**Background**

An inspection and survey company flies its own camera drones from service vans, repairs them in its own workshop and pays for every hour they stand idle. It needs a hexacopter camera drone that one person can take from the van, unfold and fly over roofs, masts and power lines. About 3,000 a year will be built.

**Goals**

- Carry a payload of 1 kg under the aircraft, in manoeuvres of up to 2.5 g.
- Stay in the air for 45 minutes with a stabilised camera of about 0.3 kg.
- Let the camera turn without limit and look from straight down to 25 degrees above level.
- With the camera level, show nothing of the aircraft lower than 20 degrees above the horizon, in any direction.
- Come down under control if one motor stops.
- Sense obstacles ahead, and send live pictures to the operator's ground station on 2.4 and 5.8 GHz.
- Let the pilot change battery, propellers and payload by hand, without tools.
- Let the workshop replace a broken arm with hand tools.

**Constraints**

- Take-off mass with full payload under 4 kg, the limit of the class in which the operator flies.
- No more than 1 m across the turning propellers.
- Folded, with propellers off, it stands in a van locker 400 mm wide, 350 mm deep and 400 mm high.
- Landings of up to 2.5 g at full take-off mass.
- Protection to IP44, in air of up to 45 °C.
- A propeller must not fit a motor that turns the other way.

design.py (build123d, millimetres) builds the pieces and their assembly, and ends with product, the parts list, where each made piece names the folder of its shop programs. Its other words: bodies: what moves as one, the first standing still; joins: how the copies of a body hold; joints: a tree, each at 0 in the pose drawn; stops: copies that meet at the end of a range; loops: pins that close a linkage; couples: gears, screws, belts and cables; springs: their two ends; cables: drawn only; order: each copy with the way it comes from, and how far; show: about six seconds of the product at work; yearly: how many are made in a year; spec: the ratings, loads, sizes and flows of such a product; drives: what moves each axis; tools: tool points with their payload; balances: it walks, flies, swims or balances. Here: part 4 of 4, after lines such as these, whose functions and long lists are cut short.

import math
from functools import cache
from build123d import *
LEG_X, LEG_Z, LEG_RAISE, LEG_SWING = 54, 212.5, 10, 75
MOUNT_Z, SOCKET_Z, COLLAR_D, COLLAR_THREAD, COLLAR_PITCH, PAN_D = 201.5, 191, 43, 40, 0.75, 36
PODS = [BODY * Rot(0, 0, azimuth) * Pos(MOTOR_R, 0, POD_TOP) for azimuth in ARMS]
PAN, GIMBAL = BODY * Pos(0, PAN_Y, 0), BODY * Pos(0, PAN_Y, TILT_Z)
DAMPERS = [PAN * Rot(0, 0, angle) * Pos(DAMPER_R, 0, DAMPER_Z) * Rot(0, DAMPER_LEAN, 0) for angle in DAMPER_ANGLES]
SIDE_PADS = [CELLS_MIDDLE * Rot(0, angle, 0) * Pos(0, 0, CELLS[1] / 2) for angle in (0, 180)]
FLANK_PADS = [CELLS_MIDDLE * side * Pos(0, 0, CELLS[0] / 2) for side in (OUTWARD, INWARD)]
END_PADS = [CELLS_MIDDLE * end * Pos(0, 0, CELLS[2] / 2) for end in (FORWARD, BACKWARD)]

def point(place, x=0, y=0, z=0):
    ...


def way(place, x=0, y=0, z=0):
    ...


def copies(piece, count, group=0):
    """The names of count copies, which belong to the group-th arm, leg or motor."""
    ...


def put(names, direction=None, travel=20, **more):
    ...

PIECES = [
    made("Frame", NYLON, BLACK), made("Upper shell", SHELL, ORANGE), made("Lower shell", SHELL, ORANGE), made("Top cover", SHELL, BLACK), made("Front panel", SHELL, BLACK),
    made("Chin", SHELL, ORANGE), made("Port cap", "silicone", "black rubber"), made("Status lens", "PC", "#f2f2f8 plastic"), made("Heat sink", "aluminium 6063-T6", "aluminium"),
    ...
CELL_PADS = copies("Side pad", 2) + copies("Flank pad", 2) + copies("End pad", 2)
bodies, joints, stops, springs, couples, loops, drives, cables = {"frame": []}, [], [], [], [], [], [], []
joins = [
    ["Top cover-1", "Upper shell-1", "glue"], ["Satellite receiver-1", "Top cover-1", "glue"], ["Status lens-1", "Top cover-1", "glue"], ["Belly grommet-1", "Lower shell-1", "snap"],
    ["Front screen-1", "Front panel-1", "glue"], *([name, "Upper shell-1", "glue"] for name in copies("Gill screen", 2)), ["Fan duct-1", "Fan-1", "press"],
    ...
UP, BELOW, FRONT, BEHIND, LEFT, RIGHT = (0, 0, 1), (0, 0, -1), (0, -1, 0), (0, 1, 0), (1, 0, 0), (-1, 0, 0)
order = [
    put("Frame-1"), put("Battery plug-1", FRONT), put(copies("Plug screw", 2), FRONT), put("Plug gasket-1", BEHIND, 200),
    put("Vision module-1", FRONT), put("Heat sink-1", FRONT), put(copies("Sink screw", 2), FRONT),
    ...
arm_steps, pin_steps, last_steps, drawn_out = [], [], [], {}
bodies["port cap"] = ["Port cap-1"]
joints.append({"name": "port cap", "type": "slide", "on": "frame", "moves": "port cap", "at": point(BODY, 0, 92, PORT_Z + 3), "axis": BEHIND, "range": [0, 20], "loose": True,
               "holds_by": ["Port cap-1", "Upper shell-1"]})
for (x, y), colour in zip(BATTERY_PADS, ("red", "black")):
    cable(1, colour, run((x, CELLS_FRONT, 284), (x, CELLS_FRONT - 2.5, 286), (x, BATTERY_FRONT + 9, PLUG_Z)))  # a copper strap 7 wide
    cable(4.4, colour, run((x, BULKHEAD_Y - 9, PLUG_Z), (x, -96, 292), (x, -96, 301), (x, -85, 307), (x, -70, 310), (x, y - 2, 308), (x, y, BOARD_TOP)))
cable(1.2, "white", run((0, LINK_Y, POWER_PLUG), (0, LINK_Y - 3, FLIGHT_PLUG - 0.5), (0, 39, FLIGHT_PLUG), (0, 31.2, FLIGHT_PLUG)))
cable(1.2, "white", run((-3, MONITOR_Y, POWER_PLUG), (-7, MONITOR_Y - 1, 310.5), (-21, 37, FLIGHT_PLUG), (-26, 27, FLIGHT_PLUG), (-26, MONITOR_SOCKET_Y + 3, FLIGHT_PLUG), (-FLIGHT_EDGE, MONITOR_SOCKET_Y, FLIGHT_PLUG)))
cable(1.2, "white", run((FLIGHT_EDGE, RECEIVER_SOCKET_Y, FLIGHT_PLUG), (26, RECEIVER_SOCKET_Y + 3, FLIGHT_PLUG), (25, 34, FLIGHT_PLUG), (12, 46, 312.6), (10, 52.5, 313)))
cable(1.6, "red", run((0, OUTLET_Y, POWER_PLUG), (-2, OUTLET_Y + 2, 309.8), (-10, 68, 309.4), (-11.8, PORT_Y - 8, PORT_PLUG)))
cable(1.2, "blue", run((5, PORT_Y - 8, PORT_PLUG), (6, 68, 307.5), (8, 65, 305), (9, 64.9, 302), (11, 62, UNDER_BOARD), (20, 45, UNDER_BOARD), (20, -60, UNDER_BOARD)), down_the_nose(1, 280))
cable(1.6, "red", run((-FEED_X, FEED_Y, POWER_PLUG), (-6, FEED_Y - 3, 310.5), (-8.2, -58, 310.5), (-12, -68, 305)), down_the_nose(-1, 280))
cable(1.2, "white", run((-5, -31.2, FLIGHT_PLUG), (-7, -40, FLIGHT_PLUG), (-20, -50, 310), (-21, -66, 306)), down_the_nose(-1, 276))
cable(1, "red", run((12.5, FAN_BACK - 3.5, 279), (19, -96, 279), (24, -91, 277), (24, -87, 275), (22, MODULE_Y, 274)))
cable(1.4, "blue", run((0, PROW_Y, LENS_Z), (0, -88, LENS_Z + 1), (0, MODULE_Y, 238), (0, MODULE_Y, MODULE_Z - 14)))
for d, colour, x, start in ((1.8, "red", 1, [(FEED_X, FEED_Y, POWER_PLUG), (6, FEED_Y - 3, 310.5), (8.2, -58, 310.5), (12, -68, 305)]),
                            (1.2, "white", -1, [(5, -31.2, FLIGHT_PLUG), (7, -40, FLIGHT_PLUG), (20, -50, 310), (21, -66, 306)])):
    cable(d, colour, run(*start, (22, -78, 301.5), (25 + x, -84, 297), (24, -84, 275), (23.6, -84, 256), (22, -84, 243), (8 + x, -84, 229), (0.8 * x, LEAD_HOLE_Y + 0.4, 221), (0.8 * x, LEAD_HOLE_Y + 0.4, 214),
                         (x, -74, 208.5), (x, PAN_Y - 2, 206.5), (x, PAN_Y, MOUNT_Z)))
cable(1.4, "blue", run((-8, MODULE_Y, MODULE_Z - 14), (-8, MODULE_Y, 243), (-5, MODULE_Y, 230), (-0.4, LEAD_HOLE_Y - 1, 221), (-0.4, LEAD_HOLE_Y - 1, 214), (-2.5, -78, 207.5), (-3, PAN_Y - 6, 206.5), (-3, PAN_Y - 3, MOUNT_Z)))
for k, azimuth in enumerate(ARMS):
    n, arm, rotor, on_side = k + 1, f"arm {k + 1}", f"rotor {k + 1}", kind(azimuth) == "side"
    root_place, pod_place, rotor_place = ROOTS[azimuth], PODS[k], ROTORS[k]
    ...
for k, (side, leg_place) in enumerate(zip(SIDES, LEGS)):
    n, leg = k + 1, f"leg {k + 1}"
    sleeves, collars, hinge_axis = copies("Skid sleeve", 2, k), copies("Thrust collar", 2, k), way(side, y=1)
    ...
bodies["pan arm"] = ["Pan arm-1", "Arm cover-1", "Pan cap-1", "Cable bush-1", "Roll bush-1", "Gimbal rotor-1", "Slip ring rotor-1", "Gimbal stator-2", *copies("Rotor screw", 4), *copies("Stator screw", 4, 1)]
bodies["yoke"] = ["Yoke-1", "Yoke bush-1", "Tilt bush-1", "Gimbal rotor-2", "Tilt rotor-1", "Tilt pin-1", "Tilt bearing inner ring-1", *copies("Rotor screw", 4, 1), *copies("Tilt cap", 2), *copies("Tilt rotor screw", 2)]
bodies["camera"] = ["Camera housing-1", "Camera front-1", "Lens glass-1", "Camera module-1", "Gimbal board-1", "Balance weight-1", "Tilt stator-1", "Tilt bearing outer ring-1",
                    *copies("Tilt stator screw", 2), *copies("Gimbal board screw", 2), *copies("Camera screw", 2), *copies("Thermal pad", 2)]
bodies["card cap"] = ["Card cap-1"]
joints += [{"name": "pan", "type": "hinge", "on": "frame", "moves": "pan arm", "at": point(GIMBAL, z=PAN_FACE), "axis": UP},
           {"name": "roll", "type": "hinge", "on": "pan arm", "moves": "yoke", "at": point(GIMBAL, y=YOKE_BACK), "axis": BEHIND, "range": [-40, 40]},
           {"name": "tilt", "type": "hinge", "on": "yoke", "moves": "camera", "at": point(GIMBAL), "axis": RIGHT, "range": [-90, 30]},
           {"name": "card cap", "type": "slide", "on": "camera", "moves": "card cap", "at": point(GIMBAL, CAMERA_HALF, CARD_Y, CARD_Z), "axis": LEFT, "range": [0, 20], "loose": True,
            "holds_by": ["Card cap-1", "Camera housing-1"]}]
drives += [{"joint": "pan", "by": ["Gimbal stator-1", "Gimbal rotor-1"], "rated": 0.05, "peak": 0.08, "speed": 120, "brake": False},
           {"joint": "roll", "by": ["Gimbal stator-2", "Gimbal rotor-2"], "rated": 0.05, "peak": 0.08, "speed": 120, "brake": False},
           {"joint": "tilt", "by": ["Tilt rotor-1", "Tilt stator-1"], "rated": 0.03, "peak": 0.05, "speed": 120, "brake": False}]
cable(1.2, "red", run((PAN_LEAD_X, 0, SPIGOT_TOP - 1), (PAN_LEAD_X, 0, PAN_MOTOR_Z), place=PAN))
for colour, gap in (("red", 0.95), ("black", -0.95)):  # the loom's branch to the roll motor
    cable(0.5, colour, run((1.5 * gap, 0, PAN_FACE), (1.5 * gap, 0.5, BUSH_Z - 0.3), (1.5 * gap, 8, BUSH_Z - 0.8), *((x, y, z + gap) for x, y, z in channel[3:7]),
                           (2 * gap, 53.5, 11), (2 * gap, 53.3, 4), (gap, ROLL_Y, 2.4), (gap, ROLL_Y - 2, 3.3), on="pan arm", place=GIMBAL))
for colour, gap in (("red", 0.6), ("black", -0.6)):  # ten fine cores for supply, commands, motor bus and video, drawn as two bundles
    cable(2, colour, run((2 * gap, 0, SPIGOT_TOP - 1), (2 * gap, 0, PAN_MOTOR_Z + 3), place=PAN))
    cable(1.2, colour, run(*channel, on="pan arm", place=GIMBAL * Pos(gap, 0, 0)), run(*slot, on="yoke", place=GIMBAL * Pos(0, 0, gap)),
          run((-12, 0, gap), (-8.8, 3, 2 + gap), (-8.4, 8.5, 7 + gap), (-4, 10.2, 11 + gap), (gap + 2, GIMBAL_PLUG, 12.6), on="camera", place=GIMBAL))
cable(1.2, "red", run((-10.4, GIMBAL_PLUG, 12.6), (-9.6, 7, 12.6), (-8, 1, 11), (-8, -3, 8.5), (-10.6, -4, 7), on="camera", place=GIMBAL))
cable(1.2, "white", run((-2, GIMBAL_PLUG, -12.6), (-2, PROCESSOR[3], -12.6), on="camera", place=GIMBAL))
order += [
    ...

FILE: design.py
    {"group": "socket", "steps": [put("Lower mount-1"), put("@keyed socket", BELOW), put(copies("Socket screw", 3), UP), put("Payload contacts-1", BELOW)]},
    put("@socket", BELOW), *(put(f"Safety cap-{k + 1}", way(place, z=-1)) for k, place in enumerate(DAMPERS)),
    *arm_steps,
    # The roof goes on when all leads are plugged in, with the arms still unpinned and drawn out on their slack. For service it comes off with the arms folded.
    {"group": "roof", "steps": [put("Top cover-1"), put("Status lens-1", UP), put("Satellite receiver-1", BELOW), put("Upper shell-1", BELOW, 70), put("Gill screen-1", RIGHT), put("Gill screen-2", LEFT)]},
    put("@roof", UP, 90, aside=drawn_out), put(copies("Roof screw", 4), BELOW, 130), put("Port cap-1", BEHIND), *pin_steps,
    {"group": "panel", "steps": [put("Front panel-1"), put("Front screen-1", BEHIND, 30)]},
    put("Fan duct-1", FRONT), put("@panel", FRONT, 35), put(copies("Panel screw", 4), BEHIND, 200),
    {"group": "lens", "steps": [put("Camera front-1"), put("Lens glass-1", FRONT), put("Camera module-1", BEHIND, 35), put(copies("Thermal pad", 2), LEFT)]},
    {"group": "camera", "steps": [put("Camera housing-1"), put("Balance weight-1", FRONT, 45), put("Gimbal board-1", FRONT, 45), put(copies("Gimbal board screw", 2), FRONT, 45), put(["Tilt stator-1", "Tilt rotor-1"], RIGHT),
                                  put(copies("Tilt stator screw", 2), RIGHT), put(["Tilt bearing outer ring-1", "Tilt bearing inner ring-1"], LEFT)]},
    {"group": "yoke", "steps": [put("Yoke-1"), put("Yoke bush-1", BEHIND), put("Tilt bush-1", RIGHT)]},
    # The slip ring's cores are threaded through the bushes with their crimped contacts bare, and clicked into the plug's shell inside the open camera.
    {"group": "gimbal", "steps": [
        put("Pan housing-1"), put(["Gimbal stator-1", "Gimbal rotor-1"], BELOW), put(copies("Stator screw", 4), UP), put(["Slip ring-1", "Slip ring rotor-1"], UP, 25), put("Contact plate-1", UP), put("Collar-1", BELOW, 30),
        put("Collar grip-1", FRONT), put("Pan arm-1", BELOW), put("Cable bush-1", BEHIND, 45), put("Roll bush-1", BEHIND), put(copies("Rotor screw", 4), BELOW),
        put(["Gimbal stator-2", "Gimbal rotor-2"], FRONT), put(copies("Stator screw", 4, 1), BEHIND),
        put("@yoke", FRONT), put(copies("Rotor screw", 4, 1), FRONT), put("@camera", BELOW, 60), put(copies("Tilt rotor screw", 2), RIGHT), put("Tilt pin-1", LEFT),
        put("@lens", FRONT, 45), put(copies("Camera screw", 2), BEHIND, 80), put("Card cap-1", LEFT),
        put("Tilt cap-1", RIGHT), put("Tilt cap-2", LEFT), put("Arm cover-1", BEHIND), put("Pan cap-1", path=[[0, 0, -3], [0, -45, 0]])]},
    put("@gimbal", BELOW), *last_steps,
    {"group": "cells", "steps": [put("Cell pack-1"), *(put(name, way(place, z=1)) for name, place in zip(CELL_PADS, SIDE_PADS + FLANK_PADS + END_PADS))]},
    {"group": "battery", "steps": [put("Battery case-1"), put("Battery socket-1", BEHIND, 120), put("@cells", BEHIND, 110), put("Battery cap-1", BEHIND, 55)]},
    put("@battery", BEHIND, 200),
]


def spin(turns):
    return {f"rotor {k + 1}": 360 * turns * (-1) ** k for k in range(6)}


product = {
    "name": "Hexacopter",
    "yearly": 3000,
    "pieces": {name: piece for entry in PIECES for name, piece in entry.items()},
    "bodies": bodies, "joins": joins, "joints": joints, "stops": stops, "loops": loops, "couples": couples, "springs": springs, "drives": drives, "cables": cables, "order": order,
    "tools": [{"on": "Payload socket-1", "at": point(PAN, z=SOCKET_Z), "payload_kg": 1}],
    "balances": True,
    "show": [{"move": {**spin(3), "pan": 70, "tilt": -60}, "seconds": 1.5, "steady": True}, {"move": {**spin(6), "pan": -70, "tilt": -20, "roll": 25}, "seconds": 1.5, "steady": True},
             {"move": {**spin(15), "pan": 0, "tilt": 0, "roll": 0, "leg 1": LEG_SWING, "leg 2": LEG_SWING}, "seconds": 4.5, "steady": True}],
    "spec": {
        "grams": 3000,  # 1.6 kg airframe, 1.1 kg battery, and an estimated 0.3 kg for the gimbal camera
        "volts": 22.2, "watts": 280, "run_hours": 0.75,
        "ip": 44,
        "loads": [{"on": "Motor base-1", "newtons": 12, "way": UP, "at": point(PODS[0])}, {"on": "Motor base-2", "newtons": 12, "way": UP, "at": point(PODS[1])},  # peak thrust
                  {"on": "Payload socket-1", "newtons": 25, "way": BELOW, "at": point(PAN, z=SOCKET_Z)}],  # 1 kg at 2.5 g
    },
}
